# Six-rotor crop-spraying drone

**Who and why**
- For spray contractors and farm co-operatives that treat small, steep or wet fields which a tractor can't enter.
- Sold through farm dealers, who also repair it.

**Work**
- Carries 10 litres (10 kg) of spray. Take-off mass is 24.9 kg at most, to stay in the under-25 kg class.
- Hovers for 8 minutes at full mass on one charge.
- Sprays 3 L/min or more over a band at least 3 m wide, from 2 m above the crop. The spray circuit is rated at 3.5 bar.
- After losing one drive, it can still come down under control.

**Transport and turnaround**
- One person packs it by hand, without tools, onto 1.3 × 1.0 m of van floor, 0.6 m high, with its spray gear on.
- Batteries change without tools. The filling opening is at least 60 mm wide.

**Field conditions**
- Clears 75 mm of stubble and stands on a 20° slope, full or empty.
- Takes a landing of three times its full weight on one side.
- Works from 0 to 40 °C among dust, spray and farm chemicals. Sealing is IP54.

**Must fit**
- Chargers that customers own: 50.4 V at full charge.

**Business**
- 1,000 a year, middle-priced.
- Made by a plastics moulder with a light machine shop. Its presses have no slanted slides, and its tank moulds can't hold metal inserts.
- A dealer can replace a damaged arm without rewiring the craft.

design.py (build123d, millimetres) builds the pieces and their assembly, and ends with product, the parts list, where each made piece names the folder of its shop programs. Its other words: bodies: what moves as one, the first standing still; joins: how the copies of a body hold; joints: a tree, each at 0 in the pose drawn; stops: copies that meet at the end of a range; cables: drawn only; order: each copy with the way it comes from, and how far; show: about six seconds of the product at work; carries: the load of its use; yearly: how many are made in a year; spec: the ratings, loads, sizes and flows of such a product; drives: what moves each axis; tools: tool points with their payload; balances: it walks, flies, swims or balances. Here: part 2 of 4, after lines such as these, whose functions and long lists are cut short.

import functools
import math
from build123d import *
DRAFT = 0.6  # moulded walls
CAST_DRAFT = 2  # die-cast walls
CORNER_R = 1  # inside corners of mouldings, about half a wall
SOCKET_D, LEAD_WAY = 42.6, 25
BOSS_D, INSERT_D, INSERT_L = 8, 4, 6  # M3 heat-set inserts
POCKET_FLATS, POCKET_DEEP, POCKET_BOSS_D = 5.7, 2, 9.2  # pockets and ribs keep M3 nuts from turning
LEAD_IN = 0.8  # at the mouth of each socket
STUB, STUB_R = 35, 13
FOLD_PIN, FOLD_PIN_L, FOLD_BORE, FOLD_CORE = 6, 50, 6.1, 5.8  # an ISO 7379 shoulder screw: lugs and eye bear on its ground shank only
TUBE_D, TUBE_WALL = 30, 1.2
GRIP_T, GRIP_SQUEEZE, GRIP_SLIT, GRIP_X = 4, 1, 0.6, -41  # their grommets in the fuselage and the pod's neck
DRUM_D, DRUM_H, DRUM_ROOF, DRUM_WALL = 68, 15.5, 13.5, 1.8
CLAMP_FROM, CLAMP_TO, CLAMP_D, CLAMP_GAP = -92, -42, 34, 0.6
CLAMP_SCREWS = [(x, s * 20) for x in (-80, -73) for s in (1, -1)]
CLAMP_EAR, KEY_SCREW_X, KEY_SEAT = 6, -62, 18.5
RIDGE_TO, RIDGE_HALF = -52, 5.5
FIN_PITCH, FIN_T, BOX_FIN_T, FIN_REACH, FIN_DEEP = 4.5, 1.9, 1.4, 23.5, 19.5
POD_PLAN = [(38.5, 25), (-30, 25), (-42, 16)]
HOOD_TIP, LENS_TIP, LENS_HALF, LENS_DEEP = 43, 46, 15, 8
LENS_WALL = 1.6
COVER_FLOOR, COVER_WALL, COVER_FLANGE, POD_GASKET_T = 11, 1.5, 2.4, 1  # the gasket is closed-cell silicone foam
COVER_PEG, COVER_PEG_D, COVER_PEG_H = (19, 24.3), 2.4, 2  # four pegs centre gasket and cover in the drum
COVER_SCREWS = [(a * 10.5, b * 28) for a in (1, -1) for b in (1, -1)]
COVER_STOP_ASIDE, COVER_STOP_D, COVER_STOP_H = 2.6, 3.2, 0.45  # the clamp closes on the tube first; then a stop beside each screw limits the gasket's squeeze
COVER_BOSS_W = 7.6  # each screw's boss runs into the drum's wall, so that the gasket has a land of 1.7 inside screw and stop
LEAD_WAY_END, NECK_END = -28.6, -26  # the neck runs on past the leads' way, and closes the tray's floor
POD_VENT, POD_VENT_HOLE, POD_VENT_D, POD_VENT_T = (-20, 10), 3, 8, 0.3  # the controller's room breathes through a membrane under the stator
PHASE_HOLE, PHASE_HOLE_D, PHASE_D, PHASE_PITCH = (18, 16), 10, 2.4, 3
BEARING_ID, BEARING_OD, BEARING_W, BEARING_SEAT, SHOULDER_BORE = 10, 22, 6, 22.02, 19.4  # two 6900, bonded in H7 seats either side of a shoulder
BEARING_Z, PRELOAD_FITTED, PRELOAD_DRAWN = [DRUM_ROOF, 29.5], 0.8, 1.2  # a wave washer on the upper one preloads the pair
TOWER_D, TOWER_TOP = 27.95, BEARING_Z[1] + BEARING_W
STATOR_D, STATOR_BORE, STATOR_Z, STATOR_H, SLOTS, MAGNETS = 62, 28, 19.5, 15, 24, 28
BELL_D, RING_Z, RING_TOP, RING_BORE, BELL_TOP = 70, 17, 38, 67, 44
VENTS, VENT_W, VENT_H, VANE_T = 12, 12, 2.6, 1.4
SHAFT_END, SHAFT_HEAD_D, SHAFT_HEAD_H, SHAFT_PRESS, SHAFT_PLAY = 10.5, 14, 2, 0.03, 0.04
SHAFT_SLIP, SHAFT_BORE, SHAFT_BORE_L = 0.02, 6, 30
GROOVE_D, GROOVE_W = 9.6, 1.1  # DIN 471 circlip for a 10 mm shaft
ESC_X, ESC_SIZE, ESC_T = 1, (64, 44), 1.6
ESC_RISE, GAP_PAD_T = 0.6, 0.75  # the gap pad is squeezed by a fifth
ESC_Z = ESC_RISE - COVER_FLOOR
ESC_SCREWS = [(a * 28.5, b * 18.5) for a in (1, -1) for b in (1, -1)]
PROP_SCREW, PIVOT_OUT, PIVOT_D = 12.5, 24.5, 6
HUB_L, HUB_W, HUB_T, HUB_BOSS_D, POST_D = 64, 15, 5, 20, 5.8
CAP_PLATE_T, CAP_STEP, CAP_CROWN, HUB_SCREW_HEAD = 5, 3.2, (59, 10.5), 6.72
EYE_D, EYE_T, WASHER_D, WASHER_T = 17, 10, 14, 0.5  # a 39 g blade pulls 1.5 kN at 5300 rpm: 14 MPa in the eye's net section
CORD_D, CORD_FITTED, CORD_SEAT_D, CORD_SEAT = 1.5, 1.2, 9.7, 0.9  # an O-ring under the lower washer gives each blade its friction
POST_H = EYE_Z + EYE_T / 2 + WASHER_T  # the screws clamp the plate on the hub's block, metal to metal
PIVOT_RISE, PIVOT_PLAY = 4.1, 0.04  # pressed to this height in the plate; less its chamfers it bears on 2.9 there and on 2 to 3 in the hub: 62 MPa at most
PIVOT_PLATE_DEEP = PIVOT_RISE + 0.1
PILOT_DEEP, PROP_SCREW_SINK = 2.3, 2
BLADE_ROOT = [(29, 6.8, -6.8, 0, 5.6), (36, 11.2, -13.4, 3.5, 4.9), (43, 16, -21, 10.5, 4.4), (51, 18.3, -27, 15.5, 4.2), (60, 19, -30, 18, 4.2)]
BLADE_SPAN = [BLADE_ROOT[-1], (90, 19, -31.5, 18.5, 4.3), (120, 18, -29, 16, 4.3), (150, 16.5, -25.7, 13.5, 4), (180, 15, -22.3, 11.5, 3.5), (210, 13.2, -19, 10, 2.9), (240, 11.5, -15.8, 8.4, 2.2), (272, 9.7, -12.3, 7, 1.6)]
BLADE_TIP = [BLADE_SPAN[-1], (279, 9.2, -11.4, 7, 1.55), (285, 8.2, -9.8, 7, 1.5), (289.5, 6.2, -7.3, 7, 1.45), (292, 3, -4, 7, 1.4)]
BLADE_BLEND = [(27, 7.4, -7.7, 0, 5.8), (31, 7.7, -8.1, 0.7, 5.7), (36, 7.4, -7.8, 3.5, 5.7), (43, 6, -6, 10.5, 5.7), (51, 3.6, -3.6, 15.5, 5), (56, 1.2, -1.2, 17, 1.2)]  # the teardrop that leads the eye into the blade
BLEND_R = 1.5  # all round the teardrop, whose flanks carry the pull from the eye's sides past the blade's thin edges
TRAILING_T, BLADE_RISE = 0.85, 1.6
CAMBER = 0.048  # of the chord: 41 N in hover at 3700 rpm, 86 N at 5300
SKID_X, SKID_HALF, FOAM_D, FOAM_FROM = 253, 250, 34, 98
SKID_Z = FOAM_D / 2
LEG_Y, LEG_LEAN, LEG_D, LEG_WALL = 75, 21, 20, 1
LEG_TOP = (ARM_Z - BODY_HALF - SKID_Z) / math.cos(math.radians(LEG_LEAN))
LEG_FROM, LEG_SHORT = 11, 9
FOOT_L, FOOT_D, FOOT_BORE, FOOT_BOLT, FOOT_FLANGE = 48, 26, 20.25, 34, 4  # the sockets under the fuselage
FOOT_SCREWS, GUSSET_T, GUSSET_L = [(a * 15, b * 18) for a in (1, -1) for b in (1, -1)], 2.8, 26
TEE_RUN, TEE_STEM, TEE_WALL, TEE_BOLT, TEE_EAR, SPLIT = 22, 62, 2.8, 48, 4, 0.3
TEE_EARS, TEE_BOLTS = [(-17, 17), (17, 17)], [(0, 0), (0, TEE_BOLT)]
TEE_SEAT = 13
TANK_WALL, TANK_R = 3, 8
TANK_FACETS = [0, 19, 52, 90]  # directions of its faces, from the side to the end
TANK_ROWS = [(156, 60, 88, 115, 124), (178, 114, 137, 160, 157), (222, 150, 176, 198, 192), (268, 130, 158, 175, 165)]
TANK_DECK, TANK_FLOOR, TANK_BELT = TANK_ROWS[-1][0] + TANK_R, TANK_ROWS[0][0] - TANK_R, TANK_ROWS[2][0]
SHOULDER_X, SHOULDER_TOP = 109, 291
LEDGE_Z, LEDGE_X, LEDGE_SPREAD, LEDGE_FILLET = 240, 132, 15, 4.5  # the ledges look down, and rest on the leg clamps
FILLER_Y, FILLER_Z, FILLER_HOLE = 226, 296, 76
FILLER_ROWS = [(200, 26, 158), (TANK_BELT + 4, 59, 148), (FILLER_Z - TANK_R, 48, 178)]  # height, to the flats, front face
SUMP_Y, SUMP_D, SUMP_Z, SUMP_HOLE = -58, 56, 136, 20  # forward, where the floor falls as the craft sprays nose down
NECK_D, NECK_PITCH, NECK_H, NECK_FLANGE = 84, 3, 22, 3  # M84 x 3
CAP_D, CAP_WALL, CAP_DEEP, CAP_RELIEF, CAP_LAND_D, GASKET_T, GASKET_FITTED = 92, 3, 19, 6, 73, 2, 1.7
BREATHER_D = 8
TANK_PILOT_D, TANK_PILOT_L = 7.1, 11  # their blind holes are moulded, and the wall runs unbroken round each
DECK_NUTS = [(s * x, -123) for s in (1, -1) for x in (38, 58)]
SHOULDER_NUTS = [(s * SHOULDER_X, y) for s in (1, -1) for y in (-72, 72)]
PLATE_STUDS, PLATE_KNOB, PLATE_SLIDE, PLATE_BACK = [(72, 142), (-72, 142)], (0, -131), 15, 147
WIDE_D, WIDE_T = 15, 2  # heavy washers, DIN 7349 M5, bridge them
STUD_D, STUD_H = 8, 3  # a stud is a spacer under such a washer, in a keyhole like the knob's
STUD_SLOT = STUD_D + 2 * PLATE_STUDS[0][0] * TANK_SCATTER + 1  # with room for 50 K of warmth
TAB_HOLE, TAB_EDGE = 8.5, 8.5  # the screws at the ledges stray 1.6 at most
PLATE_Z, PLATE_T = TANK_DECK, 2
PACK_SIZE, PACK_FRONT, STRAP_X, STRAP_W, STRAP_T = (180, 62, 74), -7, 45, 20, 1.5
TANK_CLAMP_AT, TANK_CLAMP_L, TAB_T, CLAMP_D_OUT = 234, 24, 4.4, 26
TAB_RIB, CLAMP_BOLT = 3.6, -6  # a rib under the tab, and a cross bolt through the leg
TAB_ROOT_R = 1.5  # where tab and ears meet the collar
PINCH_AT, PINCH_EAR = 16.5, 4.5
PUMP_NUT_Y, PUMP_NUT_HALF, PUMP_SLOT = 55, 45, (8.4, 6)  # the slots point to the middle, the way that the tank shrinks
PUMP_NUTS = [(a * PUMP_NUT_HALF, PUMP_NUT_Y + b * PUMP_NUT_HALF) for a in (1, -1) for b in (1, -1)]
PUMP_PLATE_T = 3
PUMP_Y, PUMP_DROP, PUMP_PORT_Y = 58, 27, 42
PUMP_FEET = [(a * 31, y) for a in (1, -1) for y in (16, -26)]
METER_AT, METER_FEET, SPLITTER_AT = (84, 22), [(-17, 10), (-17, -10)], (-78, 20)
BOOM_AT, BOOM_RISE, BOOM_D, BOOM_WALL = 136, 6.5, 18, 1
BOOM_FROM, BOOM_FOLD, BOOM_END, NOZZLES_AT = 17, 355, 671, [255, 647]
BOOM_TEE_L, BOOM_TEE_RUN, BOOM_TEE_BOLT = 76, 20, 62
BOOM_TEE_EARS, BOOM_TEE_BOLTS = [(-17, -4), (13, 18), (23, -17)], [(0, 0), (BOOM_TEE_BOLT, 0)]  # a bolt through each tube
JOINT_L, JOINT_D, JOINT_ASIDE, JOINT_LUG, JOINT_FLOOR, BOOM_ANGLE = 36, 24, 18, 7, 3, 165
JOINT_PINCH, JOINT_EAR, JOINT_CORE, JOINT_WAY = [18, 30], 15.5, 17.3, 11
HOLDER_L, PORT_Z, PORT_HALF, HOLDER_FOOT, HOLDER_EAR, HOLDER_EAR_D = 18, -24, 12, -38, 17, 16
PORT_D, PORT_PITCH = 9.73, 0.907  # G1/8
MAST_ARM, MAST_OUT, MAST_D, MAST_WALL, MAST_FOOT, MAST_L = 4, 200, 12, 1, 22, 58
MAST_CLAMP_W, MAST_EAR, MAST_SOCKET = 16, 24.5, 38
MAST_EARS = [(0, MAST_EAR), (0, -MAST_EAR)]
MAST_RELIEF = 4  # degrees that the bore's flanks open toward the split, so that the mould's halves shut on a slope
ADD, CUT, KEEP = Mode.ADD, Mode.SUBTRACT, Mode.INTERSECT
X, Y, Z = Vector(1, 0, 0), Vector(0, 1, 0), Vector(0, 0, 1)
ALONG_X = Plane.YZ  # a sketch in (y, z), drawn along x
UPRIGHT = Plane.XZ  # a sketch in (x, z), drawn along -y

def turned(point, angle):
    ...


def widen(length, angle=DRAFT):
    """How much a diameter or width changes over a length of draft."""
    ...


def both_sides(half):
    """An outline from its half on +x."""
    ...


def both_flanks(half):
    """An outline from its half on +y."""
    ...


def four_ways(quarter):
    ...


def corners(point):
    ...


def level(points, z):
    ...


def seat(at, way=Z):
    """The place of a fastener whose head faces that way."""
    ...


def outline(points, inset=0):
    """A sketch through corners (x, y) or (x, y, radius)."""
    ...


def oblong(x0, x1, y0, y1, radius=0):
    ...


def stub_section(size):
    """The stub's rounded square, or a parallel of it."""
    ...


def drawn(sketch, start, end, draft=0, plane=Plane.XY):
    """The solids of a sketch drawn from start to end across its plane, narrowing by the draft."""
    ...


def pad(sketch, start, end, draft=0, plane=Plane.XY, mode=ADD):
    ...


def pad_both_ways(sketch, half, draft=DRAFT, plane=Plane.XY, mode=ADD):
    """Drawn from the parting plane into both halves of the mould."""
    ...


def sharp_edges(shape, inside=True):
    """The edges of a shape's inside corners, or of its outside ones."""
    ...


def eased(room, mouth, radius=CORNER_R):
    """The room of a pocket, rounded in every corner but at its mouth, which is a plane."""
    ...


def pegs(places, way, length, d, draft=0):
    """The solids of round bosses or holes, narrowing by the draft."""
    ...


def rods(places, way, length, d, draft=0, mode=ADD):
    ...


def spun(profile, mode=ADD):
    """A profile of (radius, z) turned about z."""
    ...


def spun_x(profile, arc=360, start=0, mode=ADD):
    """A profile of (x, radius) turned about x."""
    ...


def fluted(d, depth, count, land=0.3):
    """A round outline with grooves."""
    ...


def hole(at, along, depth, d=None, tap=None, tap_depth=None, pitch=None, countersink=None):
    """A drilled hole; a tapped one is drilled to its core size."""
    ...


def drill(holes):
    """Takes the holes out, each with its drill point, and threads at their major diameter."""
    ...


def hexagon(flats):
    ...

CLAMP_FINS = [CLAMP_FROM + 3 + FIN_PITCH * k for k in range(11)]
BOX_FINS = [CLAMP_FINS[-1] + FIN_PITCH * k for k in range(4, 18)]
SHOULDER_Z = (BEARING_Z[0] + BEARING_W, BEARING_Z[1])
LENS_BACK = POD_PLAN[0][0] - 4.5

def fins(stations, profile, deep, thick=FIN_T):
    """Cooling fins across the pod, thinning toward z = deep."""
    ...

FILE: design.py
def clamp_half(start, gap, reach):
    """Half of the tube clamp with its neck and ears."""
    r, first, last = CLAMP_D / 2, CLAMP_SCREWS[0][0] - 5.2, CLAMP_SCREWS[-1][0] + 5.2
    spun_x([(CLAMP_FROM, 0), (CLAMP_FROM + 0.6, r), (first - 1, r), (first, r + 0.3), (last, r + 0.3), (last + 1, r), (CLAMP_TO, r), (CLAMP_TO + 5, 15.3), (NECK_END, 15.3), (NECK_END, 0)], 180, start)
    ears = [oblong(first + 0.6, last - 0.6, *sorted((s * 12, s * 24.2)), 3) for s in (1, -1)]
    pad(ears, gap, reach, CAST_DRAFT)


def pod_opening(front):
    return oblong(-31, front, -21.8, 21.8, 4)


def cover_bosses():
    with BuildSketch() as bosses:
        with Locations(*[(x, y + math.copysign(5, y)) for x, y in COVER_SCREWS]):
            SlotCenterToCenter(10, COVER_BOSS_W, rotation=90)
    return bosses.sketch


def tube_bed():
    spun_x([(CLAMP_FROM - 1, 0), (CLAMP_FROM - 1, TUBE_D / 2), (CLAMP_TO, TUBE_D / 2), (CLAMP_TO + 0.2, LEAD_WAY / 2), (LEAD_WAY_END, LEAD_WAY / 2), (LEAD_WAY_END, 0)], mode=CUT)


HOUSING_HOLES = [hole((x, y, 0), Z, 10, tap=3, tap_depth=7.5) for x, y in COVER_SCREWS] + [hole((x, y, 0), Z, CLAMP_EAR + 1, d=3.4) for x, y in CLAMP_SCREWS]
HOUSING_HOLES += [hole((KEY_SCREW_X, 0, KEY_SEAT), -Z, 7.5, tap=4, tap_depth=6.2)]


def make_pod_housing(cast=False):
    """The motor's mount and the upper half of the tube clamp."""
    with BuildPart() as pod:
        rods([(0, 0, 0)], Z, DRUM_H, DRUM_D, CAST_DRAFT)
        pad(outline(both_flanks([(HOOD_TIP, 18, 3), (*POD_PLAN[0], 3), *POD_PLAN[1:]])), 0, 5.5, CAST_DRAFT)
        pad(outline([(34.5, 5.5), (HOOD_TIP + 1, 2), (HOOD_TIP + 1, 5.5)]), -30, 30, plane=UPRIGHT, mode=CUT)
        clamp_half(0, 0, CLAMP_EAR)
        fins([x for x in CLAMP_FINS if x < RIDGE_TO and not -85 < x < -68], both_sides([(FIN_REACH, 0), (FIN_REACH - 1, 6), (9, 15)]), 16)
        fins([x for x in CLAMP_FINS if -84 < x < -68], both_sides([(16.7, 0), (16.3, 10.1), (9, 15)]), 16)  # short of the screws' heads
        fins([x for x in CLAMP_FINS if x > RIDGE_TO], both_sides([(FIN_REACH, 0), (FIN_REACH - 1, 6), (RIDGE_HALF, KEY_SEAT)]), KEY_SEAT)
        add(drawn(oblong(CLAMP_FROM + 0.6, RIDGE_TO, -12, 12), 12, KEY_SEAT, CAST_DRAFT)[0] & drawn(outline(both_sides([(11.5, 12), (RIDGE_HALF + 0.8, KEY_SEAT, 3)])), CLAMP_FROM, RIDGE_TO, plane=ALONG_X)[0])
        rods(level(CLAMP_SCREWS, CLAMP_EAR), Z, 10, 6, -CAST_DRAFT, CUT)
        seat_d = (TOWER_D + 1.6, TOWER_D + 0.6) if cast else (TOWER_D, TOWER_D)
        shoulder = STATOR_Z + 0.4 * cast
        lead = [] if cast else [(TOWER_D / 2, TOWER_TOP - 0.5)]
        spun([(0, DRUM_ROOF), (15.7, DRUM_ROOF), (15.5, shoulder), (seat_d[0] / 2, shoulder), *lead, (seat_d[1] / 2 - 0.5 * (not cast), TOWER_TOP), (0, TOWER_TOP)])
        rods([(0, 0, 0)], Z, DRUM_ROOF, DRUM_D - 2 * DRUM_WALL, CAST_DRAFT, CUT)
        pad(pod_opening(LENS_BACK), 0, 3.5, CAST_DRAFT, mode=CUT)
        add([boss & pegs([(0, 0, 0)], Z, DRUM_ROOF, DRUM_D - DRUM_WALL)[0] for boss in drawn(cover_bosses(), DRUM_ROOF, 0, 1.5)])
        rods([(*POD_VENT, DRUM_ROOF)], Z, DRUM_H - DRUM_ROOF, POD_VENT_HOLE, 3, CUT)
        tube_bed()
        rods([(*PHASE_HOLE, DRUM_ROOF)], Z, DRUM_H - DRUM_ROOF, PHASE_HOLE_D, 3, CUT)
        for z, way in ((DRUM_ROOF, Z), (TOWER_TOP, -Z)):
            rods([(0, 0, z)], way, BEARING_W - 0.4, BEARING_OD - 0.7, CAST_DRAFT, CUT)
        rods([(0, 0, DRUM_ROOF)], Z, TOWER_TOP - DRUM_ROOF, SHOULDER_BORE - 0.2, CAST_DRAFT, CUT)
        if not cast:
            r = BEARING_SEAT / 2
            seats = [(r + 0.4, DRUM_ROOF), (r, DRUM_ROOF + 0.4), (r, SHOULDER_Z[0]), *((SHOULDER_BORE / 2, z) for z in SHOULDER_Z), (r, SHOULDER_Z[1]), (r, TOWER_TOP - 0.4), (r + 0.4, TOWER_TOP)]
            spun([(0, DRUM_ROOF), *seats, (0, TOWER_TOP)], CUT)  # a 6900 bearing goes in from each end
            drill(HOUSING_HOLES)
    return pod.part


ESC_BOSSES = [(ESC_X + x, y) for x, y in ESC_SCREWS]
COVER_HOLES = [hole((x, y, -CLAMP_GAP), -Z, CLAMP_EAR + 3, tap=3, tap_depth=CLAMP_EAR + 2) for x, y in CLAMP_SCREWS] + [hole((x, y, 0), -Z, COVER_FLANGE + 1, d=3.4) for x, y in COVER_SCREWS]
COVER_HOLES += [hole((x, y, ESC_Z), -Z, 6.4, tap=2.5, tap_depth=5) for x, y in ESC_BOSSES]


def lens_slot():
    return drawn(oblong(30, LENS_TIP, -LENS_HALF - 0.1, LENS_HALF + 0.1), 0, -LENS_DEEP, CAST_DRAFT)


def make_pod_cover(cast=False):
    """The controller's finned tray and the lower half of the tube clamp."""
    plan, under = both_flanks([(*POD_PLAN[0], 3), *POD_PLAN[1:]]), -COVER_FLOOR - COVER_WALL
    with BuildPart() as cover:
        rods([(0, 0, 0)], -Z, COVER_FLANGE, DRUM_D, CAST_DRAFT)
        pad(outline(plan), 0, under, CAST_DRAFT)
        clamp_half(180, 0, -CLAMP_EAR - CLAMP_GAP)
        fins([x for x in CLAMP_FINS if not -85 < x < -68], both_sides([(FIN_REACH, 0), (FIN_REACH - 1, -7), (11, -FIN_DEEP)]), -FIN_DEEP - 1)
        fins(BOX_FINS, both_sides([(24.2, under + 1), (23, -FIN_DEEP + 1)]), -FIN_DEEP, BOX_FIN_T)
        rods(level(ESC_BOSSES, under + 1), -Z, FIN_DEEP + under + 0.5, 6.4, CAST_DRAFT)
        pad(oblong(-31.6, POD_PLAN[0][0] - 2.5, -22.9, 22.9, 2), 0, -COVER_FLOOR, CAST_DRAFT, mode=CUT)
        pad([outline([(-33.6, s * 14.5), (-33.6, s * 19), (-38.5, s * 15.4), (-38.5, s * 14.5)]) for s in (1, -1)], 0, -3, CAST_DRAFT, mode=CUT)
        rods(level(ESC_BOSSES, -COVER_FLOOR), Z, ESC_RISE, 6)
        tube_bed()
        add(lens_slot(), mode=CUT)
        pad(oblong(CLAMP_FROM - 1, HOOD_TIP, -DRUM_D, DRUM_D), 0, -CLAMP_GAP, mode=CUT)  # room for the gasket, and for the clamp to close on the tube
        rods(level(corners(COVER_PEG), -1), Z, COVER_PEG_H + 1, COVER_PEG_D, 3)
        rods([(x, y + math.copysign(COVER_STOP_ASIDE, y), -CLAMP_GAP) for x, y in COVER_SCREWS], Z, COVER_STOP_H, COVER_STOP_D, 3)
        if not cast:
            drill(COVER_HOLES)
    return cover.part


def make_pod_gasket():
    with BuildPart() as gasket:
        with BuildSketch():
            Circle(DRUM_D / 2)
            add(outline(both_flanks([(*POD_PLAN[0], 3), *POD_PLAN[1:]])))
            add([pod_opening(POD_PLAN[0][0] - 3.2), oblong(CLAMP_TO - 1, -30, -LEAD_WAY / 2, LEAD_WAY / 2), oblong(CLAMP_TO - 1, GRIP_X, -25, 25)], mode=CUT)
            with Locations(*[(x, y + math.copysign(4, y)) for x, y in COVER_SCREWS]):
                SlotCenterToCenter(8, 3.4, rotation=90, mode=CUT)
            with Locations(*corners(COVER_PEG)):
                Circle(COVER_PEG_D / 2 + 0.05, mode=CUT)
        extrude(amount=POD_GASKET_T)
    return gasket.part


def make_lamp_lens():
    """A clear cup, open toward the lamp. Its ears lie behind the cover's front wall, and the gasket presses on its top."""
    section = both_sides([(LENS_HALF - widen(LENS_DEEP, CAST_DRAFT) / 2, -LENS_DEEP), (LENS_HALF, -CLAMP_GAP)])
    nose = lambda wall: drawn(outline(both_flanks([(LENS_TIP, 6, 20), (LENS_TIP - 2.7, LENS_HALF + 0.5, 3), (LENS_BACK - 5, LENS_HALF + 0.5)]), wall), 0, -LENS_DEEP - 1)[0]
    cup = lambda wall: drawn(outline(section, wall), LENS_BACK, LENS_TIP, DRAFT, ALONG_X)[0] & nose(wall)
    with BuildPart() as lens:
        add(cup(0))
        pad(oblong(-LENS_HALF - 2.5, LENS_HALF + 2.5, 1.6 - LENS_DEEP, -CLAMP_GAP - 1), LENS_BACK, LENS_BACK + 1.7, 1, ALONG_X)
        add(eased(cup(LENS_WALL), ALONG_X.offset(LENS_BACK), LENS_WALL / 2), mode=CUT)
    return lens.part


def make_speed_controller():
    with BuildPart() as board:
        with BuildSketch():
            RectangleRounded(*ESC_SIZE, 3)
            with Locations(*ESC_SCREWS):
                Circle(1.35, mode=CUT)
        extrude(amount=ESC_T)
    return board.part


BELL_SKIN, BELL_BOSS_R, BELL_BOSS_Z, BELL_NOSE_R, BELL_RIM_R, BELL_WELL_D = 1.2, 15.5, 38, 6.7, 31.8, 7
BELL_NOSE_Z, BELL_SPIGOT_Z = TOWER_TOP + PRELOAD_FITTED, RING_TOP - 2.5
BELL_SPIGOT_D = RING_BORE - 0.06  # bonded
BELL_HOLES = [hole((*turned((PROP_SCREW, 0), a), BELL_BOSS_Z), Z, 8.5, tap=3, tap_depth=7.5) for a in (0, 90, 180, 270)]
BELL_WELLS = [turned((10.6, 0), a) for a in (45, 135, 225, 315)]


def fan_cell():
    """The room between two vanes of the bell."""
    with BuildSketch() as cell:
        Circle(BELL_RIM_R)
        Circle(BELL_BOSS_R, mode=CUT)
        add(outline(both_flanks([(0, 0), turned((BELL_D, 0), 180 / VENTS)])[:-1], VANE_T / 2), mode=KEEP)
        fillet(cell.vertices(), 2.2)
    return cell.sketch.face()


def make_rotor_bell():
    """The cap that joins magnet ring, shaft and propeller. It is a fan: air comes in under the ring, rises through the windings, and leaves by the vents in its rim."""
    r, spigot, under = BEARING_ID / 2, BELL_SPIGOT_D / 2, BELL_TOP - BELL_SKIN
    round_about = lambda face: [Rot(0, 0, 360 / VENTS * (k + 0.5)) * face for k in range(VENTS)]
    with BuildPart() as bell:
        spun([(r, BELL_NOSE_Z), (BELL_NOSE_R, BELL_NOSE_Z), (BELL_NOSE_R, BELL_BOSS_Z), (BELL_RIM_R, BELL_BOSS_Z), (BELL_RIM_R, BELL_SPIGOT_Z), (spigot, BELL_SPIGOT_Z), (spigot, RING_TOP),
              (BELL_D / 2, RING_TOP), (BELL_D / 2, BELL_TOP - 1), (BELL_D / 2 - 1, BELL_TOP), (r + 0.4, BELL_TOP), (r, BELL_TOP - 0.4)])
        pad(round_about(fan_cell()), BELL_BOSS_Z, under, mode=CUT)
        pad(round_about(oblong(BELL_RIM_R - 3, BELL_D, -VENT_W / 2, VENT_W / 2)), BELL_SPIGOT_Z, RING_TOP + VENT_H, mode=CUT)
        rods(level(BELL_WELLS, BELL_BOSS_Z), Z, under - BELL_BOSS_Z, BELL_WELL_D, mode=CUT)
        drill(BELL_HOLES)
    return bell.part


def make_rotor_shaft():
    """Hollow. It slides into its bearings, and their rings are bonded under the wave washer's preload. Its head carries the bell's pull, and the circlip passes it to the lower bearing."""
    r, head, press = (BEARING_ID - SHAFT_SLIP) / 2, (SHAFT_HEAD_D - SHAFT_PLAY) / 2, (BEARING_ID + SHAFT_PRESS) / 2
    groove, top = BEARING_Z[0] - GROOVE_W, BELL_TOP + SHAFT_HEAD_H
    with BuildPart() as shaft:
        spun([(0, SHAFT_END), (r - 0.5, SHAFT_END), (r, SHAFT_END + 0.5), (r, groove), (GROOVE_D / 2, groove), (GROOVE_D / 2, BEARING_Z[0]), (r, BEARING_Z[0]), (r, BELL_NOSE_Z - 0.6), (press, BELL_NOSE_Z - 0.1),
              (press, BELL_TOP - 1.1), (GROOVE_D / 2, BELL_TOP - 1.1), (GROOVE_D / 2, BELL_TOP), (head, BELL_TOP), (head, top - 0.6), (head - 0.6, top), (0, top)])
        drill([hole((0, 0, SHAFT_END), Z, SHAFT_BORE_L, d=SHAFT_BORE)])
    return shaft.part


def hub_outline():
    with BuildSketch() as sketch:
        SlotOverall(HUB_L, HUB_W)
        Circle(HUB_BOSS_D / 2)
        fillet([v for v in sketch.vertices() if abs(v.X) < HUB_BOSS_D / 2 and abs(abs(v.Y) - HUB_W / 2) < 0.01], 6)
    return sketch.sketch.face()


def hub_block():
    with BuildSketch() as sketch:
        SlotCenterToCenter(2 * PROP_SCREW, POST_D)
    return sketch.sketch.face()


PIVOT_PINS, PROP_SCREWS = [(PIVOT_OUT, 0), (-PIVOT_OUT, 0)], [(PROP_SCREW, 0), (-PROP_SCREW, 0)]
HUB_HOLES = [hole((0, 0, HUB_T + POST_H), -Z, 10.5, tap=3, tap_depth=9)]  # this screw keeps the propeller whole when it is off the motor


def make_propeller_hub():
    with BuildPart() as hub:
        extrude(hub_outline(), amount=HUB_T, dir=Z)
        pad(hub_block(), HUB_T, HUB_T + POST_H)
        with Locations(*PROP_SCREWS):
            Hole(1.6)
        rods([(0, 0, 0)], Z, PILOT_DEEP, SHAFT_HEAD_D, mode=CUT)  # centres on the shaft's head
        rods(level(PIVOT_PINS, HUB_T), -Z, CORD_SEAT, CORD_SEAT_D, mode=CUT)
        with Locations(*PIVOT_PINS):
            Hole(PIVOT_D / 2)
        drill(HUB_HOLES)
    return hub.part


def make_propeller_plate():
    with BuildPart() as plate:
        with BuildSketch():
            SlotOverall(HUB_L, HUB_W)
        extrude(amount=CAP_STEP)
        with BuildSketch(Plane.XY.offset(CAP_STEP)):
            SlotOverall(*CAP_CROWN)
        extrude(amount=CAP_PLATE_T - CAP_STEP)
        chamfer(plate.faces().sort_by(Axis.Z)[-1].edges(), 0.8)
        with Locations(*level(PROP_SCREWS, CAP_PLATE_T)):
            CounterBoreHole(1.6, 3, PROP_SCREW_SINK)
        with Locations((0, 0, CAP_PLATE_T)):
            CounterSinkHole(1.6, HUB_SCREW_HEAD / 2, counter_sink_angle=90)
        rods(level(PIVOT_PINS, 0), Z, PIVOT_PLATE_DEEP, PIVOT_D + PIVOT_PLAY, mode=CUT)
    return plate.part


def blade_point(row, along, lift):
    """A point of a section: along its chord from the pivot line, and lift above the chord."""
    y, z = turned((along, lift), row[3])
    return Vector(row[0] - PIVOT_OUT, y, z + BLADE_RISE * min((row[0] - BLADE_ROOT[0][0]) / 24, 1))


def blade_section(row):
    _, lead, trail, pitch, thick = row
    camber, sides = min(pitch / 7, 1) * min((row[0] - BLADE_ROOT[0][0]) / 63, 1) * CAMBER * (lead - trail), []
    for side in (1, -1):
        shape = [(f, 2.6 * math.sqrt(f) * (1 - f)) for f in (0, 0.015, 0.06, 0.15, 0.3, 0.5, 0.75, 1)]
        points = [blade_point(row, lead + (trail - lead) * f, camber * 4 * f * (1 - f) + side * (g * (thick - TRAILING_T) + TRAILING_T * min(1, 6 * math.sqrt(f))) / 2) for f, g in shape]
        sides.append(points)
    points = sides[0][::-1] + sides[1][1:]
    steps = [0, 0.25, 0.5, 0.7, 0.85, 0.94, 1, 1.03]
    return Wire([Edge.make_spline(points, parameters=steps + [2.06 - s for s in steps[-2::-1]]), Edge.make_line(points[-1], points[0])])


def blend_section(row):
    _, lead, trail, _, thick = row
    middle = blade_point(row, (lead + trail) / 2, 0)
    with BuildSketch(Plane(origin=middle, x_dir=blade_point(row, lead, 0) - middle, z_dir=X)) as sketch:
        SlotOverall(lead - trail, thick)
    return sketch.sketch.wire()

def make_blade_ccw():
    with BuildPart() as part:
        add(Solid.make_loft([blend_section(row) for row in BLADE_BLEND]))
        for way in (Z, -Z):
            rods([(0, 0, 0)], way, EYE_T / 2, EYE_D, DRAFT)
        fillet(sharp_edges(part.part), BLEND_R)
        add([Solid.make_loft([blade_section(row) for row in rows]) for rows in (BLADE_ROOT, BLADE_SPAN, BLADE_TIP)])
        fillet(part.edges(Select.NEW).sort_by(SortBy.LENGTH)[1:], BLEND_R)  # runs out at the trailing edge
        for way in (Z, -Z):
            pad(oblong(4.6, 6.8, -4, 4, 1), way.Z * EYE_T / 2, way.Z * 2, mode=CUT)  # cores the eye on its unloaded side
        Hole(PIVOT_D / 2 + 0.1)
    return part.part


def make_blade_cw():
    with BuildPart() as part:
        add(mirror(make_blade_ccw(), Plane.XZ, mode=Mode.PRIVATE))
    return part.part


# ---------------------------------------------------------------- landing gear

LEG_END = LEG_TOP - LEG_SHORT
LEG_HOLES = [hole((LEG_D / 2, 0, TEE_BOLT), -X, LEG_D + 1, d=3.2)] + [hole((0, LEG_D / 2, t), -Y, LEG_D + 1, d=3.2) for t in (BOOM_AT, TANK_CLAMP_AT + CLAMP_BOLT, LEG_TOP - FOOT_BOLT)]
SKID_HOLES = [hole((LEG_D / 2, s * LEG_Y, 0), -X, LEG_D + 1, d=3.2) for s in (1, -1)]


def tube(d, wall, start, end, way):
    rods([way * start], way, end - start, d)
    rods([way * start], way, end - start, d - 2 * wall, mode=CUT)


def make_leg():
    with BuildPart() as leg:
        tube(LEG_D, LEG_WALL, LEG_FROM, LEG_END, Z)
        drill(LEG_HOLES)
    return leg.part


def make_skid():
    with BuildPart() as skid:
        tube(LEG_D, LEG_WALL, -SKID_HALF, SKID_HALF, Y)
        drill(SKID_HOLES)
    return skid.part


FOAM_L, FOAM_BORE = SKID_HALF + 2 - FOAM_FROM, LEG_D - 1.5


def make_skid_sleeve():
    with BuildPart() as sleeve:
        tube(FOAM_D, (FOAM_D - FOAM_BORE) / 2, 0, FOAM_L, Z)
    return sleeve.part


FOOT_FACE = Plane(Rot(0, LEG_LEAN, 0))  # the fuselage's underside, as the leg sees it
FOOT_HOLES = [hole(FOOT_FACE.from_local_coords((x, y, 0)), -FOOT_FACE.z_dir, FOOT_FLANGE + 1, d=4.3) for x, y in FOOT_SCREWS]
FOOT_HOLES += [hole((0, FOOT_D / 2 + 1, -FOOT_BOLT), -Y, FOOT_D + 3, d=3.2), hole((0, 0, -FOOT_L), Z, FOOT_L - LEG_SHORT, d=FOOT_BORE, countersink=FOOT_BORE + 2 * LEAD_IN)]  # takes the draft out of the seat


def make_leg_socket(moulded=False):
    """The leg comes in along z."""
    with BuildPart() as socket:
        rods([(0, 0, 8)], -Z, FOOT_L + 8, FOOT_D + 0.8, DRAFT)
        cone = pegs([(0, 0, -GUSSET_L)], Z, GUSSET_L + 10, FOOT_D - 2, -26)[0]
        add([drawn(gusset, 10, -GUSSET_L, DRAFT)[0] & cone for gusset in (oblong(-21, 19, -GUSSET_T / 2, GUSSET_T / 2), oblong(-GUSSET_T / 2, GUSSET_T / 2, -23.5, 23.5))])
        pad(oblong(-40, 40, -40, 40), 0, 30, plane=FOOT_FACE, mode=CUT)
        add(drawn(oblong(-22, 20, -24, 24, 5), 10, -16, DRAFT)[0] & drawn(oblong(-40, 40, -40, 40), 0, -FOOT_FLANGE, plane=FOOT_FACE)[0])
        rods([(0, 0, -FOOT_L)], Z, FOOT_L - LEG_SHORT, LEG_D, 0.52, CUT)
        rods([(0, 0, -LEG_SHORT)], Z, 20, LEG_D - 2, DRAFT, CUT)
        if not moulded:
            drill(FOOT_HOLES)
    return socket.part


def nut_pockets(points, z):
    """Each takes a nut, or a screw's head."""
    pad([Pos(*p) * outline(hexagon(POCKET_FLATS / 2)) for p in points], z, z + 12, -1, mode=CUT)


def half_tee(branches, web, ears, bolts):
    """Half of a split tee, open toward -z. A branch is (angle, from, to, where its tube starts, the tube's diameter)."""
    with BuildPart() as half:
        for angle, start, end, _, d in branches:
            shell = outline([(start, 0), (start + 0.4, d / 2 + TEE_WALL), (end - 0.4, d / 2 + TEE_WALL), (end, 0)])
            add(Rot(0, 0, angle) * Solid.revolve(shell, 180, Axis.X))
        pad(outline(web), 0, TEE_EAR, 1)
        rods(level(ears, 0), Z, TEE_EAR + POCKET_DEEP, POCKET_BOSS_D, 1)
        rods(level(bolts, 5), Z, TEE_SEAT + POCKET_DEEP - 5, POCKET_BOSS_D + 0.2, 1)
        for angle, _, end, start, d in branches:
            way = Vector(*turned((1, 0), angle))
            rods([way * start], way, end - start + 6, d + 0.06, mode=CUT)
        pad(oblong(-100, 100, -100, 100), -1, SPLIT, mode=CUT)
        nut_pockets(ears, TEE_EAR)
        nut_pockets(bolts, TEE_SEAT)
        rods(level(ears + bolts, 0), Z, TEE_SEAT, 3.3, mode=CUT)
    return half.part


def make_skid_tee():
    """The skid lies along x, the leg along y."""
    web = both_sides([(TEE_RUN - 0.6, 0), (TEE_RUN - 0.6, 21, 4), (11, 32)])
    return half_tee([(0, -TEE_RUN, TEE_RUN, -TEE_RUN - 1, LEG_D), (90, 1, TEE_STEM, 0, LEG_D)], web, TEE_EARS, TEE_BOLTS)


BOOM_TEE_CROSS = 90 + LEG_LEAN - BOOM_RISE


def make_boom_tee_front():
    """The boom lies along x; the leg crosses it."""
    cross = BOOM_TEE_CROSS
    web = [(-23.5, 1, 4), (-18.5, -11, 4), turned((-BOOM_TEE_RUN + 1, 0), cross), (26, -23, 4), (36, -9), (28, 9), (14, 25, 4), turned((BOOM_TEE_RUN - 1, 0), cross)]
    return half_tee([(cross, -BOOM_TEE_RUN, BOOM_TEE_RUN, -BOOM_TEE_RUN - 6, LEG_D), (0, 1, BOOM_TEE_L, 0, BOOM_D)], web, BOOM_TEE_EARS, BOOM_TEE_BOLTS)


def make_boom_tee_rear():
    with BuildPart() as half:
        add(mirror(make_boom_tee_front(), Plane.XY, mode=Mode.PRIVATE))
    return half.part


def slit_collar(d, wall, length, reach, plane=Plane.XY, round_ear=None):
    """A ring about the plane's z with two ears toward its +x, before it is bored and slit. A rib on one ear holds the nuts."""
    end = reach + (round_ear or 9) / 2
    ears = [oblong(0, end, -PINCH_EAR, PINCH_EAR, 1.5), oblong(reach + POCKET_FLATS / 2, reach + 4.5, -PINCH_EAR - POCKET_DEEP, 2 - PINCH_EAR)]
    for z in (1, -1):
        rods([plane.origin], plane.z_dir * z, length / 2, d + 2 * wall, DRAFT)
        halves = drawn(ears, 0, z * length / 2, DRAFT, plane)
        add([half & pegs([plane.from_local_coords((reach, -10, 0))], plane.y_dir, 20, round_ear)[0] for half in halves] if round_ear else halves)


def bore_and_slit(d, length, reach, plane=Plane.XY):
    for z in (1, -1):
        rods([plane.origin], plane.z_dir * z, length / 2 + 12, d, -0.52, CUT)
        pad(oblong(0, reach + 6, -0.9, 0.9), z * length / 2, 0, DRAFT, plane, CUT)


LEG_SLANT = math.radians(LEG_LEAN)
TANK_CLAMP_X, TANK_CLAMP_Z = SKID_X - TANK_CLAMP_AT * math.sin(LEG_SLANT), SKID_Z + TANK_CLAMP_AT * math.cos(LEG_SLANT)
TAB_FACE = FOOT_FACE.offset(LEDGE_Z - TAB_T - TANK_CLAMP_Z)  # level, when the collar is on its leg
TAB_REACH = TANK_CLAMP_X - LEDGE_X
TANK_PINCH = [(PINCH_AT, z) for z in (-6, 6)]
TANK_CLAMP_HOLES = [hole((x, PINCH_EAR, z), -Y, 2 * PINCH_EAR + 1, d=3.2) for x, z in TANK_PINCH] + [hole(TAB_FACE.from_local_coords((-TAB_REACH, s * LEDGE_SPREAD, TAB_T)), -TAB_FACE.z_dir, TAB_T + 1, d=TAB_HOLE) for s in (1, -1)]
TANK_CLAMP_HOLES += [hole((0, CLAMP_D_OUT / 2 + 1, CLAMP_BOLT), -Y, CLAMP_D_OUT + 3, d=3.2)]


def make_leg_clamp(moulded=False):
    """A slit collar with a tab, on which the tank or the main socket stands."""
    tip, root = (TAB_FACE.from_local_coords((x, 0, 0.5)) for x in (-TAB_REACH - 2, -LEG_D / 2))
    under_tab = outline([(tip.X, tip.Z), (root.X, root.Z), (root.X, 0.5 - TANK_CLAMP_L / 2), (-CLAMP_D_OUT / 2 - 1, 0.5 - TANK_CLAMP_L / 2), (tip.X + 0.1, tip.Z - 2)])
    with BuildPart() as clamp:
        slit_collar(LEG_D, (CLAMP_D_OUT - LEG_D) / 2, TANK_CLAMP_L, PINCH_AT)
        pad(outline(both_flanks([(-3, 11), (-TAB_REACH + 7, LEDGE_SPREAD + TAB_EDGE, 6), (-TAB_REACH - TAB_EDGE, LEDGE_SPREAD + TAB_EDGE, 6)])), 0, TAB_T, LEG_LEAN + 3, TAB_FACE)
        fillet([edge for edge in sharp_edges(clamp.part) if edge.center().X < PINCH_AT], TAB_ROOT_R)  # all but the corner that the nuts lie in
        add(drawn(oblong(-50, 0, -TAB_RIB / 2, TAB_RIB / 2), tip.Z, -TANK_CLAMP_L, DRAFT)[0] & drawn(under_tab, -5, 5, plane=UPRIGHT)[0])
        fillet([edge for edge in sharp_edges(clamp.part) if 1 < abs(edge.center().Y) < TAB_RIB], CORNER_R)
        bore_and_slit(LEG_D, TANK_CLAMP_L, PINCH_AT)
        if not moulded:
            drill(TANK_CLAMP_HOLES)
    return clamp.part


# ---------------------------------------------------------------- tank


def tank_plan(row):
    """The corners where neighbouring faces meet at one height."""
    lines = [(math.radians(a), d) for a, d in zip(TANK_FACETS, row[1:])]
    return level(four_ways([((d * math.sin(b) - e * math.sin(a)) / math.sin(b - a), (e * math.cos(a) - d * math.cos(b)) / math.sin(b - a)) for (a, d), (b, e) in zip(lines, lines[1:])]), row[0])


def rounded(core, radius):
    """A faceted core with a skin of that radius all round."""
    return core.offset_3d(None, radius, kind=Kind.ARC)


def frustum(lower, upper):
    """A faceted core between two rectangles (x0, x1, y0, y1, z)."""
    return facets([level([(x0, y0), (x1, y0), (x1, y1), (x0, y1)], z) for x0, x1, y0, y1, z in (lower, upper)])


def facets(rings):
    sides = [[a[k - 1], a[k], b[k], b[k - 1]] for a, b in zip(rings, rings[1:]) for k in range(len(a))]
    return Solid(Shell([Face(Wire.make_polygon(points)) for points in [rings[0][::-1], *sides, rings[-1]]]))


def tank_face(facet, side=1):
    """The plane of an upper face at the front, with its origin on the belt and y up the slope."""
    (z0, *low), (z1, *high) = TANK_ROWS[-2:]
    out = Vector(*turned((1, 0), -TANK_FACETS[facet]))
    out = Vector(out.X * side, out.Y)
    normal = (out * (z1 - z0) + Z * (low[facet] - high[facet])).normalized()
    return Plane(origin=out * low[facet] + Z * z0 + normal * TANK_R, x_dir=Z.cross(out), z_dir=normal)


PAD_RISE, TERRACE_RISE = 5, 5
LEDGE_NUTS = [(x, y + s * LEDGE_SPREAD) for x, y in corners((LEDGE_X, LEG_Y)) for s in (1, -1)]
FRONT_NUTS = [tank_face(3).offset(PAD_RISE).location * Pos(x, y, 0) for x in (-37, 37) for y in (10, 38)]
TANK_NUTS = FRONT_NUTS + [Pos(p) for p in level(DECK_NUTS + PLATE_STUDS + [PLATE_KNOB], TANK_DECK) + level(SHOULDER_NUTS, SHOULDER_TOP)]
TANK_NUTS += [seat(p, -Z) for p in level(LEDGE_NUTS, LEDGE_Z) + level(PUMP_NUTS, TANK_FLOOR)]
TANK_HOLES = [hole((0, SUMP_Y, SUMP_Z), Z, TANK_WALL + 2, d=SUMP_HOLE)]


def front_pad():
    """The core of the raised pad for a radar."""
    plan = both_sides([(58, 2), (58, 24), (44, 29), (43, 44)])
    return facets([level([(x, y - (9 if y > 20 else -1)) for x, y in plan], -22), level(plan, PAD_RISE - TANK_R)])


def terrace(side):
    """The cores of the low step that runs from a shoulder to the front corner."""
    low, high = (TANK_DECK - TANK_R + z for z in (-5, TERRACE_RISE))
    plans = [[(77, -124), (77, -160), (122, -124)], [(79, -126), (79, -154), (114, -126)]]
    corner = facets([level([(side * x, y) for x, y in plan][::side], z) for plan, z in zip(plans, (low, high))])
    return corner, Pos(side * (SHOULDER_X - 2.5), 0, 0) * frustum((-6, 6, -128, -100, low), (-5, 5, -127, -102, high))


def filler_plan(z, flats, front):
    """Half of a twelve-sided boss, whose sides run forward into the tank."""
    slant = math.radians(15)
    side = (flats + (FILLER_Y - front) * math.sin(slant)) / math.cos(slant)
    rear = [turned((flats / math.cos(slant), 0), a) for a in range(30, 151, 30)]
    return level([(side, front), *((x, FILLER_Y + y) for x, y in rear), (-side, front)], z)


def ledge_notches(wall=0, top=LEDGE_Z):
    """The room under each ledge, where a leg clamp comes up."""
    notch = drawn(outline(both_flanks([(200, 30), (LEDGE_X - 14, 28)]), -wall), TANK_FLOOR, top + wall, 1)[0]
    notch = notch.fillet(5 + wall, notch.edges() if top == LEDGE_Z else notch.edges().filter_by(lambda edge: edge.bounding_box().size.Z > 1))
    return [Pos(0, sy * LEG_Y, 0) * Rot(0, 0, 90 - 90 * sx) * notch for sx, sy in corners((1, 1))]


def insert_rooms(wall=0):
    """The inserts' holes, or with a wall, the blind bosses round them."""
    r, deep = TANK_PILOT_D / 2 + wall, TANK_PILOT_L + wall
    root = [(r + 2.6, 0), (r, -wall - 2)] if wall else [(r, 0)]
    room = Solid.revolve(UPRIGHT * outline([(0, 0), *root, (r, -deep, wall), (0, -deep)]), 360, Axis.Z)
    return [at * room for at in TANK_NUTS]


@functools.cache
def tank_form(wall):
    """The tank's skin, or with a wall, the room inside it: 10.9 litres up to the deck."""
    # baffles against slosh are left out
    r = TANK_R - wall
    with BuildPart() as form:
        add(rounded(facets([tank_plan(row) for row in TANK_ROWS]), r))
        add(ledge_notches(wall), mode=CUT)
        fillet(form.edges(Select.NEW), LEDGE_FILLET - wall)
        for s in (1, -1):
            add(Pos(s * SHOULDER_X, 0, 0) * rounded(frustum((-11, 11, -130, 130, 260), (-6, 6, -98, 112, SHOULDER_TOP - TANK_R)), r))
            add([rounded(core, r) for core in terrace(s)])
        add(tank_face(3).location * rounded(front_pad(), r))
        add(rounded(facets([filler_plan(*row) for row in FILLER_ROWS]), r))
        sump = outline(both_sides([(SUMP_D / 2 - 4, SUMP_Z, TANK_R), (SUMP_D / 2 + 14, SUMP_Z + 30)]), wall) & oblong(0, SUMP_D, 0, TANK_BELT)
        add(Pos(0, SUMP_Y, 0) * Solid.revolve(UPRIGHT * sump.face(), 360, Axis.Z))
        for s in (1, -1):  # channels for the straps, and the scoops of the front corners, which run out toward the deck
            add(Pos(s * STRAP_X, 0, 0) * rounded(frustum((-8, 8, -88, 124 + PLATE_SLIDE, TANK_DECK + 1), (-14, 14, -94, 130 + PLATE_SLIDE, TANK_DECK + 20)), 7 + wall), mode=CUT)
            add(tank_face(2, s).location * Pos(-s * 22, 18, 3.5) * Rot(10, 0, 0) * rounded(frustum((-11, 11, 0, 34, 0), (-17, 17, -6, 40, 15)), 8 + wall), mode=CUT)
        add(insert_rooms(wall), mode=CUT)
    return form.part


def make_tank():
    with BuildPart() as tank:
        add(tank_form(0))
        add(tank_form(TANK_WALL), mode=CUT)
        rods([(0, FILLER_Y, FILLER_Z - 10)], Z, 11, FILLER_HOLE, mode=CUT)
        drill(TANK_HOLES)
    return tank.part


NECK_THREAD, NECK_RELIEF = NECK_FLANGE + 8, NECK_FLANGE + 1


def make_filler_neck(moulded=False):
    """Spin-welded into the tank's top."""
    r, spigot = NECK_D / 2, FILLER_HOLE / 2 - 0.1
    outside = [(r + 0.45, NECK_FLANGE), (r + 0.2, NECK_H)] if moulded else [(r + 0.45, NECK_FLANGE), (r + 0.44, NECK_RELIEF), (r - 2, NECK_RELIEF), (r - 2, NECK_THREAD - 1), (r, NECK_THREAD - 1), (r, NECK_H - 1.5), (r - 1.5, NECK_H)]
    with BuildPart() as neck:
        spun([(spigot - 2, -3), (spigot, -3), (spigot, 0), (r + 6, 0), (r + 6, NECK_FLANGE), *outside, (r - 4.2, NECK_H), (r - 4.5, NECK_FLANGE + 1), (spigot - 2, 1)])
    return neck.part


def make_filler_cap(moulded=False):
    """The gasket's land is z = 0."""
    r = NECK_D / 2
    inside = [(CAP_LAND_D / 2, -0.3), (r - 1.95, -0.3), (r - 1.75, -CAP_DEEP)] if moulded else [(CAP_LAND_D / 2, 0), (r + 0.2, 0), (r + 0.2, -CAP_RELIEF), (r, -CAP_RELIEF), (r, -CAP_DEEP)]
    with BuildPart() as cap:
        rods([(0, 0, -CAP_DEEP)], Z, CAP_DEEP + CAP_WALL, CAP_D - 1.5, DRAFT)
        pad([Rot(0, 0, 30 * k) * oblong(r + 1, CAP_D / 2 + 3, -1.3, 1.3) for k in range(12)], -CAP_DEEP, CAP_WALL, DRAFT)
        pad([Rot(0, 0, 120 * k) * oblong(9, r + 1, -1.2, 1.2) for k in range(3)], CAP_WALL, CAP_WALL + 5, 1)
        spun([(8, CAP_WALL), (10.4, CAP_WALL), (10.2, CAP_WALL + 6), (8.2, CAP_WALL + 6)])
        spun([(0, 0.5), (CAP_LAND_D / 2, 0.5), *inside, (0, -CAP_DEEP)], CUT)
        rods([(0, 0, 0)], Z, CAP_WALL, BREATHER_D, mode=CUT)
    return cap.part


def make_cap_gasket():
    with BuildPart() as gasket:
        tube(NECK_D + 1.2, 6, 0, GASKET_T, Z)  # sprung into the cap's groove
    return gasket.part


PACK_BACK = PACK_FRONT + 2 * PACK_SIZE[1]


def make_battery_plate():
    """With the knob slack, it slides back, lifts off knob and studs with the packs on it, and comes out at the front."""
    with BuildPart() as plate:
        with BuildSketch():
            add(outline(both_sides([(20, -169, 7), (32, -116, 6), (86, -116, 8), (86, PLATE_BACK, 3)])))
            with Locations((0, PLATE_KNOB[1] - PLATE_SLIDE)):
                Circle(10, mode=CUT)
            add(oblong(-2.7, 2.7, -140, PLATE_KNOB[1] + 2.7, 2.6), mode=CUT)
            for x, y in PLATE_STUDS:
                with Locations((x, y - PLATE_SLIDE)):
                    Circle((WIDE_D + STUD_SLOT - STUD_D) / 2, mode=CUT)
                    Rectangle(STUD_SLOT, 2 * PLATE_SLIDE, align=(Align.CENTER, Align.MIN), mode=CUT)
            for s in (1, -1):
                with Locations(*[(s * 34, -79 + 14.5 * k) for k in range(5)]):
                    SlotOverall(44, 4, rotation=-s * 29, mode=CUT)
                with Locations(*[(s * x, y) for x in (67, 77) for y in (-78, -14)]):
                    SlotOverall(22, 2.5, rotation=90, mode=CUT)
                with Locations((s * STRAP_X, PACK_FRONT - 1), (s * STRAP_X, PACK_BACK + 1)):
                    SlotOverall(STRAP_W + 5, 3.5, mode=CUT)
                with Locations(*[(s * 41, PACK_FRONT + PACK_SIZE[1] * k) for k in (0.54, 1.46)]):
                    RectangleRounded(70, 47, 8, mode=CUT)  # under the packs
            with Locations((0, -76), (0, -30)):
                SlotOverall(28, 4, rotation=90, mode=CUT)
        extrude(amount=PLATE_T)
    return plate.part


PUMP_SCREWS = [(x, PUMP_Y + y) for x, y in PUMP_FEET]
METER_SCREWS = [(METER_AT[0] + x, METER_AT[1] + y) for x, y in METER_FEET] + [(SPLITTER_AT[0] + 12, SPLITTER_AT[1])]
PUMP_PLATE_HOLES = [hole((x, y, PUMP_PLATE_T), -Z, PUMP_PLATE_T + 2, d=4.5, countersink=9) for x, y in PUMP_SCREWS + METER_SCREWS]


def make_pump_plate(cut=False):
    with BuildPart() as plate:
        with BuildSketch():
            add(outline(both_sides([(54, 109, 7), (54, 86, 8), (42, 78, 8), (42, 48, 8), (75, 40, 7), (75, 1, 7)])))
            add(outline(both_sides([(35, 100, 5), (35, 84, 3), (23, 82, 3), (23, 24, 3), (35, 22, 3), (35, 10, 5)])), mode=CUT)
            for x, y in PUMP_NUTS:
                with Locations((x, y)):
                    SlotOverall(*PUMP_SLOT, rotation=math.degrees(math.atan2(y - PUMP_NUT_Y, x)), mode=CUT)
        extrude(amount=PUMP_PLATE_T)
        if not cut:
            drill(PUMP_PLATE_HOLES)
    return plate.part


# ---------------------------------------------------------------- boom and antenna mount


def make_boom_inner():
    with BuildPart() as boom:
        tube(BOOM_D, BOOM_WALL, BOOM_FROM, BOOM_FOLD - JOINT_FLOOR, X)
        rods([(BOOM_TEE_BOLT, -BOOM_D, 0)], Y, 2 * BOOM_D, 3.2, mode=CUT)
    return boom.part


def make_boom_outer():
    with BuildPart() as boom:
        tube(BOOM_D, BOOM_WALL, BOOM_FOLD + JOINT_FLOOR, BOOM_END, X)
    return boom.part


def knuckle_holes(side):
    socket = hole((side * JOINT_L, 0, 0), X * -side, JOINT_L - JOINT_FLOOR, d=BOOM_D, countersink=BOOM_D + 2 * LEAD_IN)  # takes the draft out of the seat
    return [socket, *(hole((side * x, PINCH_EAR, -JOINT_EAR), -Y, 2 * PINCH_EAR + 1, d=3.2) for x in JOINT_PINCH)]


def knuckle_core(side):
    return pegs([X * side * JOINT_FLOOR], X * side, JOINT_L - JOINT_FLOOR, JOINT_CORE, -0.52) + pegs([(0, 0, 0)], X * side, JOINT_FLOOR, JOINT_WAY, -1)


def boom_knuckle(side, moulded):
    """Half of the boom's fold: side is -1 for the fixed half, whose lugs lie below, and 1 for the swinging one."""
    pivot = lambda x, y, angle: (-side * turned((x, y), angle)[0], turned((x, y), angle)[1] + JOINT_ASIDE)
    reach = JOINT_ASIDE - JOINT_D / 2
    heel = [pivot(0, 1 - reach, BOOM_ANGLE), pivot(3, -reach, BOOM_ANGLE), pivot(9, -reach, BOOM_ANGLE)] if side < 0 else [(0, JOINT_ASIDE + 5.5)]
    with BuildPart() as half:
        spun_x([(0, 0), (0, JOINT_D / 2), (side * JOINT_L, JOINT_D / 2), (side * JOINT_L, 0)])
        pad(outline([(side * 0.2, 5), (side * 0.2, JOINT_ASIDE), *heel, (side * 16, 9)]), 0, side * 4, 1)
        pad(outline([(side * 0.2, -5), (side * 0.2, -JOINT_ASIDE - 5.5), (side * 4, -JOINT_ASIDE - 4), (side * 15, -9)]), 0, side * 4, 1)
        rods([(0, JOINT_ASIDE, 0), (0, -JOINT_ASIDE, 0)], Z * side, JOINT_LUG, 2 * reach - 0.6, 1)
        pad(oblong(*sorted((side * 12, side * (JOINT_L - 0.5))), -PINCH_EAR - 0.04, PINCH_EAR + 0.04), -8, -JOINT_EAR - 4, DRAFT)
        pad(oblong(*sorted((side * (JOINT_PINCH[0] + POCKET_FLATS / 2), side * (JOINT_PINCH[1] - POCKET_FLATS / 2))), -PINCH_EAR - POCKET_DEEP, 2 - PINCH_EAR), -8, -JOINT_EAR - 4, DRAFT)  # holds both nuts
        add(knuckle_core(side), mode=CUT)
        pad(oblong(*sorted((side * 8, side * (JOINT_L + 2))), -0.9, 0.9), -JOINT_EAR - 4, -5, DRAFT, mode=CUT)
        rods([(0, JOINT_ASIDE, -JOINT_LUG)], Z, 2 * JOINT_LUG, 4.2, mode=CUT)
        rods([(0, -JOINT_ASIDE, -JOINT_LUG)], Z, 2 * JOINT_LUG, 4.2, mode=CUT)
        if side < 0:  # the thumb screw draws its insert against a shoulder
            rods([(0, -JOINT_ASIDE, -JOINT_LUG)], Z, INSERT_L, 5, mode=CUT)
        else:  # an open slot: the thumb screw need only be slackened
            pad(outline([(0, 2.1 - JOINT_ASIDE), (-8, 3.4 - JOINT_ASIDE), (-8, -1.6 - JOINT_ASIDE), (0, -2.1 - JOINT_ASIDE)]), 0, JOINT_LUG, -1, mode=CUT)
        if not moulded:
            drill(knuckle_holes(side))
    return half.part


def make_knuckle_fixed(moulded=False):
    return boom_knuckle(-1, moulded)


def make_knuckle_swinging(moulded=False):
    return boom_knuckle(1, moulded)


HOLDER_PLANE = Plane(origin=(0, 0, 0), x_dir=Z, z_dir=X)
HOLDER_HOLES = [hole((0, PINCH_EAR, HOLDER_EAR), -Y, 2 * PINCH_EAR + 1, d=3.2), hole((0, 0, HOLDER_FOOT), Z, PORT_Z - HOLDER_FOOT - 2, tap=PORT_D, tap_depth=8.5, pitch=PORT_PITCH)]
HOLDER_HOLES += [hole((PORT_HALF, 0, PORT_Z), -X, 2 * PORT_HALF + 3, tap=PORT_D, tap_depth=2 * PORT_HALF + 2, pitch=PORT_PITCH)]


def make_nozzle_holder(moulded=False):
    """A slit collar on the boom, over a tee of three G1/8 ports."""
    with BuildPart() as holder:
        slit_collar(BOOM_D, 3, HOLDER_L, HOLDER_EAR, HOLDER_PLANE, HOLDER_EAR_D)
        pad_both_ways(oblong(PORT_Z, -8, -6.5, 6.5), HOLDER_L / 2 - 0.5, plane=HOLDER_PLANE)
        for x in (1, -1):
            rods([(0, 0, PORT_Z)], X * x, PORT_HALF, 16, DRAFT)
            pad(oblong(-16, -12, -3.8, 3.8), x * HOLDER_L / 2, x * 1.2, DRAFT, HOLDER_PLANE, CUT)
        rods([(0, 0, PORT_Z)], -Z, PORT_Z - HOLDER_FOOT, 15.4)
        bore_and_slit(BOOM_D, HOLDER_L, HOLDER_EAR + 3, HOLDER_PLANE)
        for x in (1, -1):
            rods([(x * PORT_HALF, 0, PORT_Z)], X * -x, PORT_HALF, 8.4, DRAFT, CUT)
        rods([(0, 0, HOLDER_FOOT)], Z, PORT_Z - HOLDER_FOOT, 7.8, DRAFT, CUT)
        if not moulded:
            drill(HOLDER_HOLES)
    return holder.part


def mast_bore():
    """The stub's section in (y, z), with flanks that run off its corner radii at a slant."""
    centre, slant = STUB / 2 - STUB_R, math.radians(MAST_RELIEF)
    flank = lambda z: centre + STUB_R / math.cos(slant) + (centre - z) * math.tan(slant)
    return outline(both_sides([(flank(0), 0), (flank(STUB / 2), STUB / 2, STUB_R)]))


def mast_clamp(socket):
    """Half of the clamp round the stub, open toward -z."""
    with BuildPart() as half:
        pad(stub_section(STUB + 6), -MAST_CLAMP_W, MAST_CLAMP_W, plane=ALONG_X)
        pad(oblong(-MAST_CLAMP_W / 2, MAST_CLAMP_W / 2, -STUB / 2 - 2.95, STUB / 2 + 2.95), SPLIT, 30, 1, mode=KEEP)
        pad(oblong(-6, 6, -MAST_EAR - 5, MAST_EAR + 5, 4), SPLIT, TEE_EAR + 0.5, 1)
        rods(level(MAST_EARS, SPLIT), Z, TEE_EAR + 0.5 + POCKET_DEEP - SPLIT, POCKET_BOSS_D, 1)
        nut_pockets(MAST_EARS, TEE_EAR + 0.5)
        if socket:
            rods([(0, 0, 14)], Z, MAST_SOCKET - 14, MAST_D + 5.5, DRAFT)
            rods([(0, 0, MAST_FOOT)], Z, MAST_SOCKET - MAST_FOOT, MAST_D + 0.05, -0.52, CUT)
        pad(mast_bore(), -MAST_CLAMP_W, MAST_CLAMP_W, plane=ALONG_X, mode=CUT)
        rods(level(MAST_EARS, 0), Z, 6, 3.3, mode=CUT)
    return half.part


def make_mast_base():
    return mast_clamp(True)


def make_mast_strap():
    return mast_clamp(False)


def make_mast():
    with BuildPart() as mast:
        tube(MAST_D, MAST_WALL, 0, MAST_L, Z)
    return mast.part


# ---------------------------------------------------------------- standard parts

CAP_HEAD = {2.5: (4.5, 2), 3: (5.5, 2.5), 4: (7, 3), 5: (8.5, 4)}  # head and key
BUTTON_HEAD = {3: (5.7, 1.65, 2), 4: (7.6, 2.2, 2.5), 5: (9.5, 2.75, 3)}  # head, height and key
NUT = {3: (5.5, 2.4, 4), 4: (7, 3.2, 5), 5: (8, 4.7, 6.2)}  # flats, height, and height with the nylon ring


def hexagon_pad(flats, start, end, mode=ADD):
    pad(outline(hexagon(flats / 2)), start, end, mode=mode)


def shank(d, length):
    return [(0, -length), (d * 0.38, -length), (d / 2, d * 0.12 - length), (d / 2, 0)]


def cap_screw(d, length):
    head, key = CAP_HEAD[d]
    with BuildPart() as screw:
        spun([*shank(d, length), (head / 2, 0), (head / 2, d * 0.9), (head / 2 - d * 0.08, d), (0, d)])
        hexagon_pad(key, d * 0.45, d, CUT)
    return screw.part


def button_screw(d, length):
    head, high, key = BUTTON_HEAD[d]
    with BuildPart() as screw:
        spun([*shank(d, length), (head / 2, 0), (head / 2, high * 0.15), (head * 0.4, high * 0.65), (key * 0.62, high), (0, high)])
        hexagon_pad(key, high * 0.4, high, CUT)
    return screw.part


def tapping_screw(d, length):
    with BuildPart() as screw:
        spun([(0, -length), (0.3, -length), (d / 2, 2.3 - length), (d / 2, 0), (2.75, 0), (2.75, 1.4), (1.8, 2.4), (0, 2.4)])
        pad([oblong(-1.4, 1.4, -0.3, 0.3), oblong(-0.3, 0.3, -1.4, 1.4)], 1.2, 2.4, mode=CUT)
    return screw.part


def countersunk_screw(d, length):
    with BuildPart() as screw:
        spun([*shank(d, length)[:-1], (d / 2, -0.62 * d), (1.12 * d, 0), (0, 0)])
        hexagon_pad(BUTTON_HEAD[d][2], -0.4 * d, 0, CUT)
    return screw.part


def lock_nut(d):
    flats, high, ring = NUT[d]
    with BuildPart() as nut:
        hexagon_pad(flats, 0, high)
        spun([(0, high), (flats * 0.47, high), (flats * 0.4, ring), (0, ring)])
        rods([(0, 0, 0)], Z, ring, d, mode=CUT)
    return nut.part


def ring(outside, inside, start, end):
    with BuildPart() as part:
        tube(outside, (outside - inside) / 2, start, end, Z)
    return part.part


def o_ring(bore, cord):
    with BuildPart() as part:
        Torus((bore + cord) / 2, cord / 2)
    return part.part


def turned_part(profile):
    with BuildPart() as part:
        spun(profile)
    return part.part


def dowel(d, length, lead=0.5, step=0.5):
    return turned_part([(0, 0), (d / 2 - step, 0), (d / 2, lead), (d / 2, length - lead), (d / 2 - step, length), (0, length)])


def make_fold_bolt():
    """A shoulder screw with an M5 end; the grinding relief under its head is left out."""
    r, end = FOLD_PIN / 2, -FOLD_PIN_L
    with BuildPart() as screw:
        spun([*((x, z + end) for x, z in shank(5, 9.5)[:-1]), (2.5, end - 2), (1.93, end - 2), (1.93, end), (r, end), (r, 0), (5, 0), (5, 4.1), (4.6, 4.5), (0, 4.5)])
        hexagon_pad(3, 2.1, 4.5, CUT)
    return screw.part


def thumb_screw(d, length, head, collar, high):
    with BuildPart() as screw:
        spun([*shank(d, length), (collar / 2, 0), (collar / 2, high - 3.5), (0, high - 3.5)])
        pad(fluted(head, 0.4, 30), high - 3.5, high)
    return screw.part
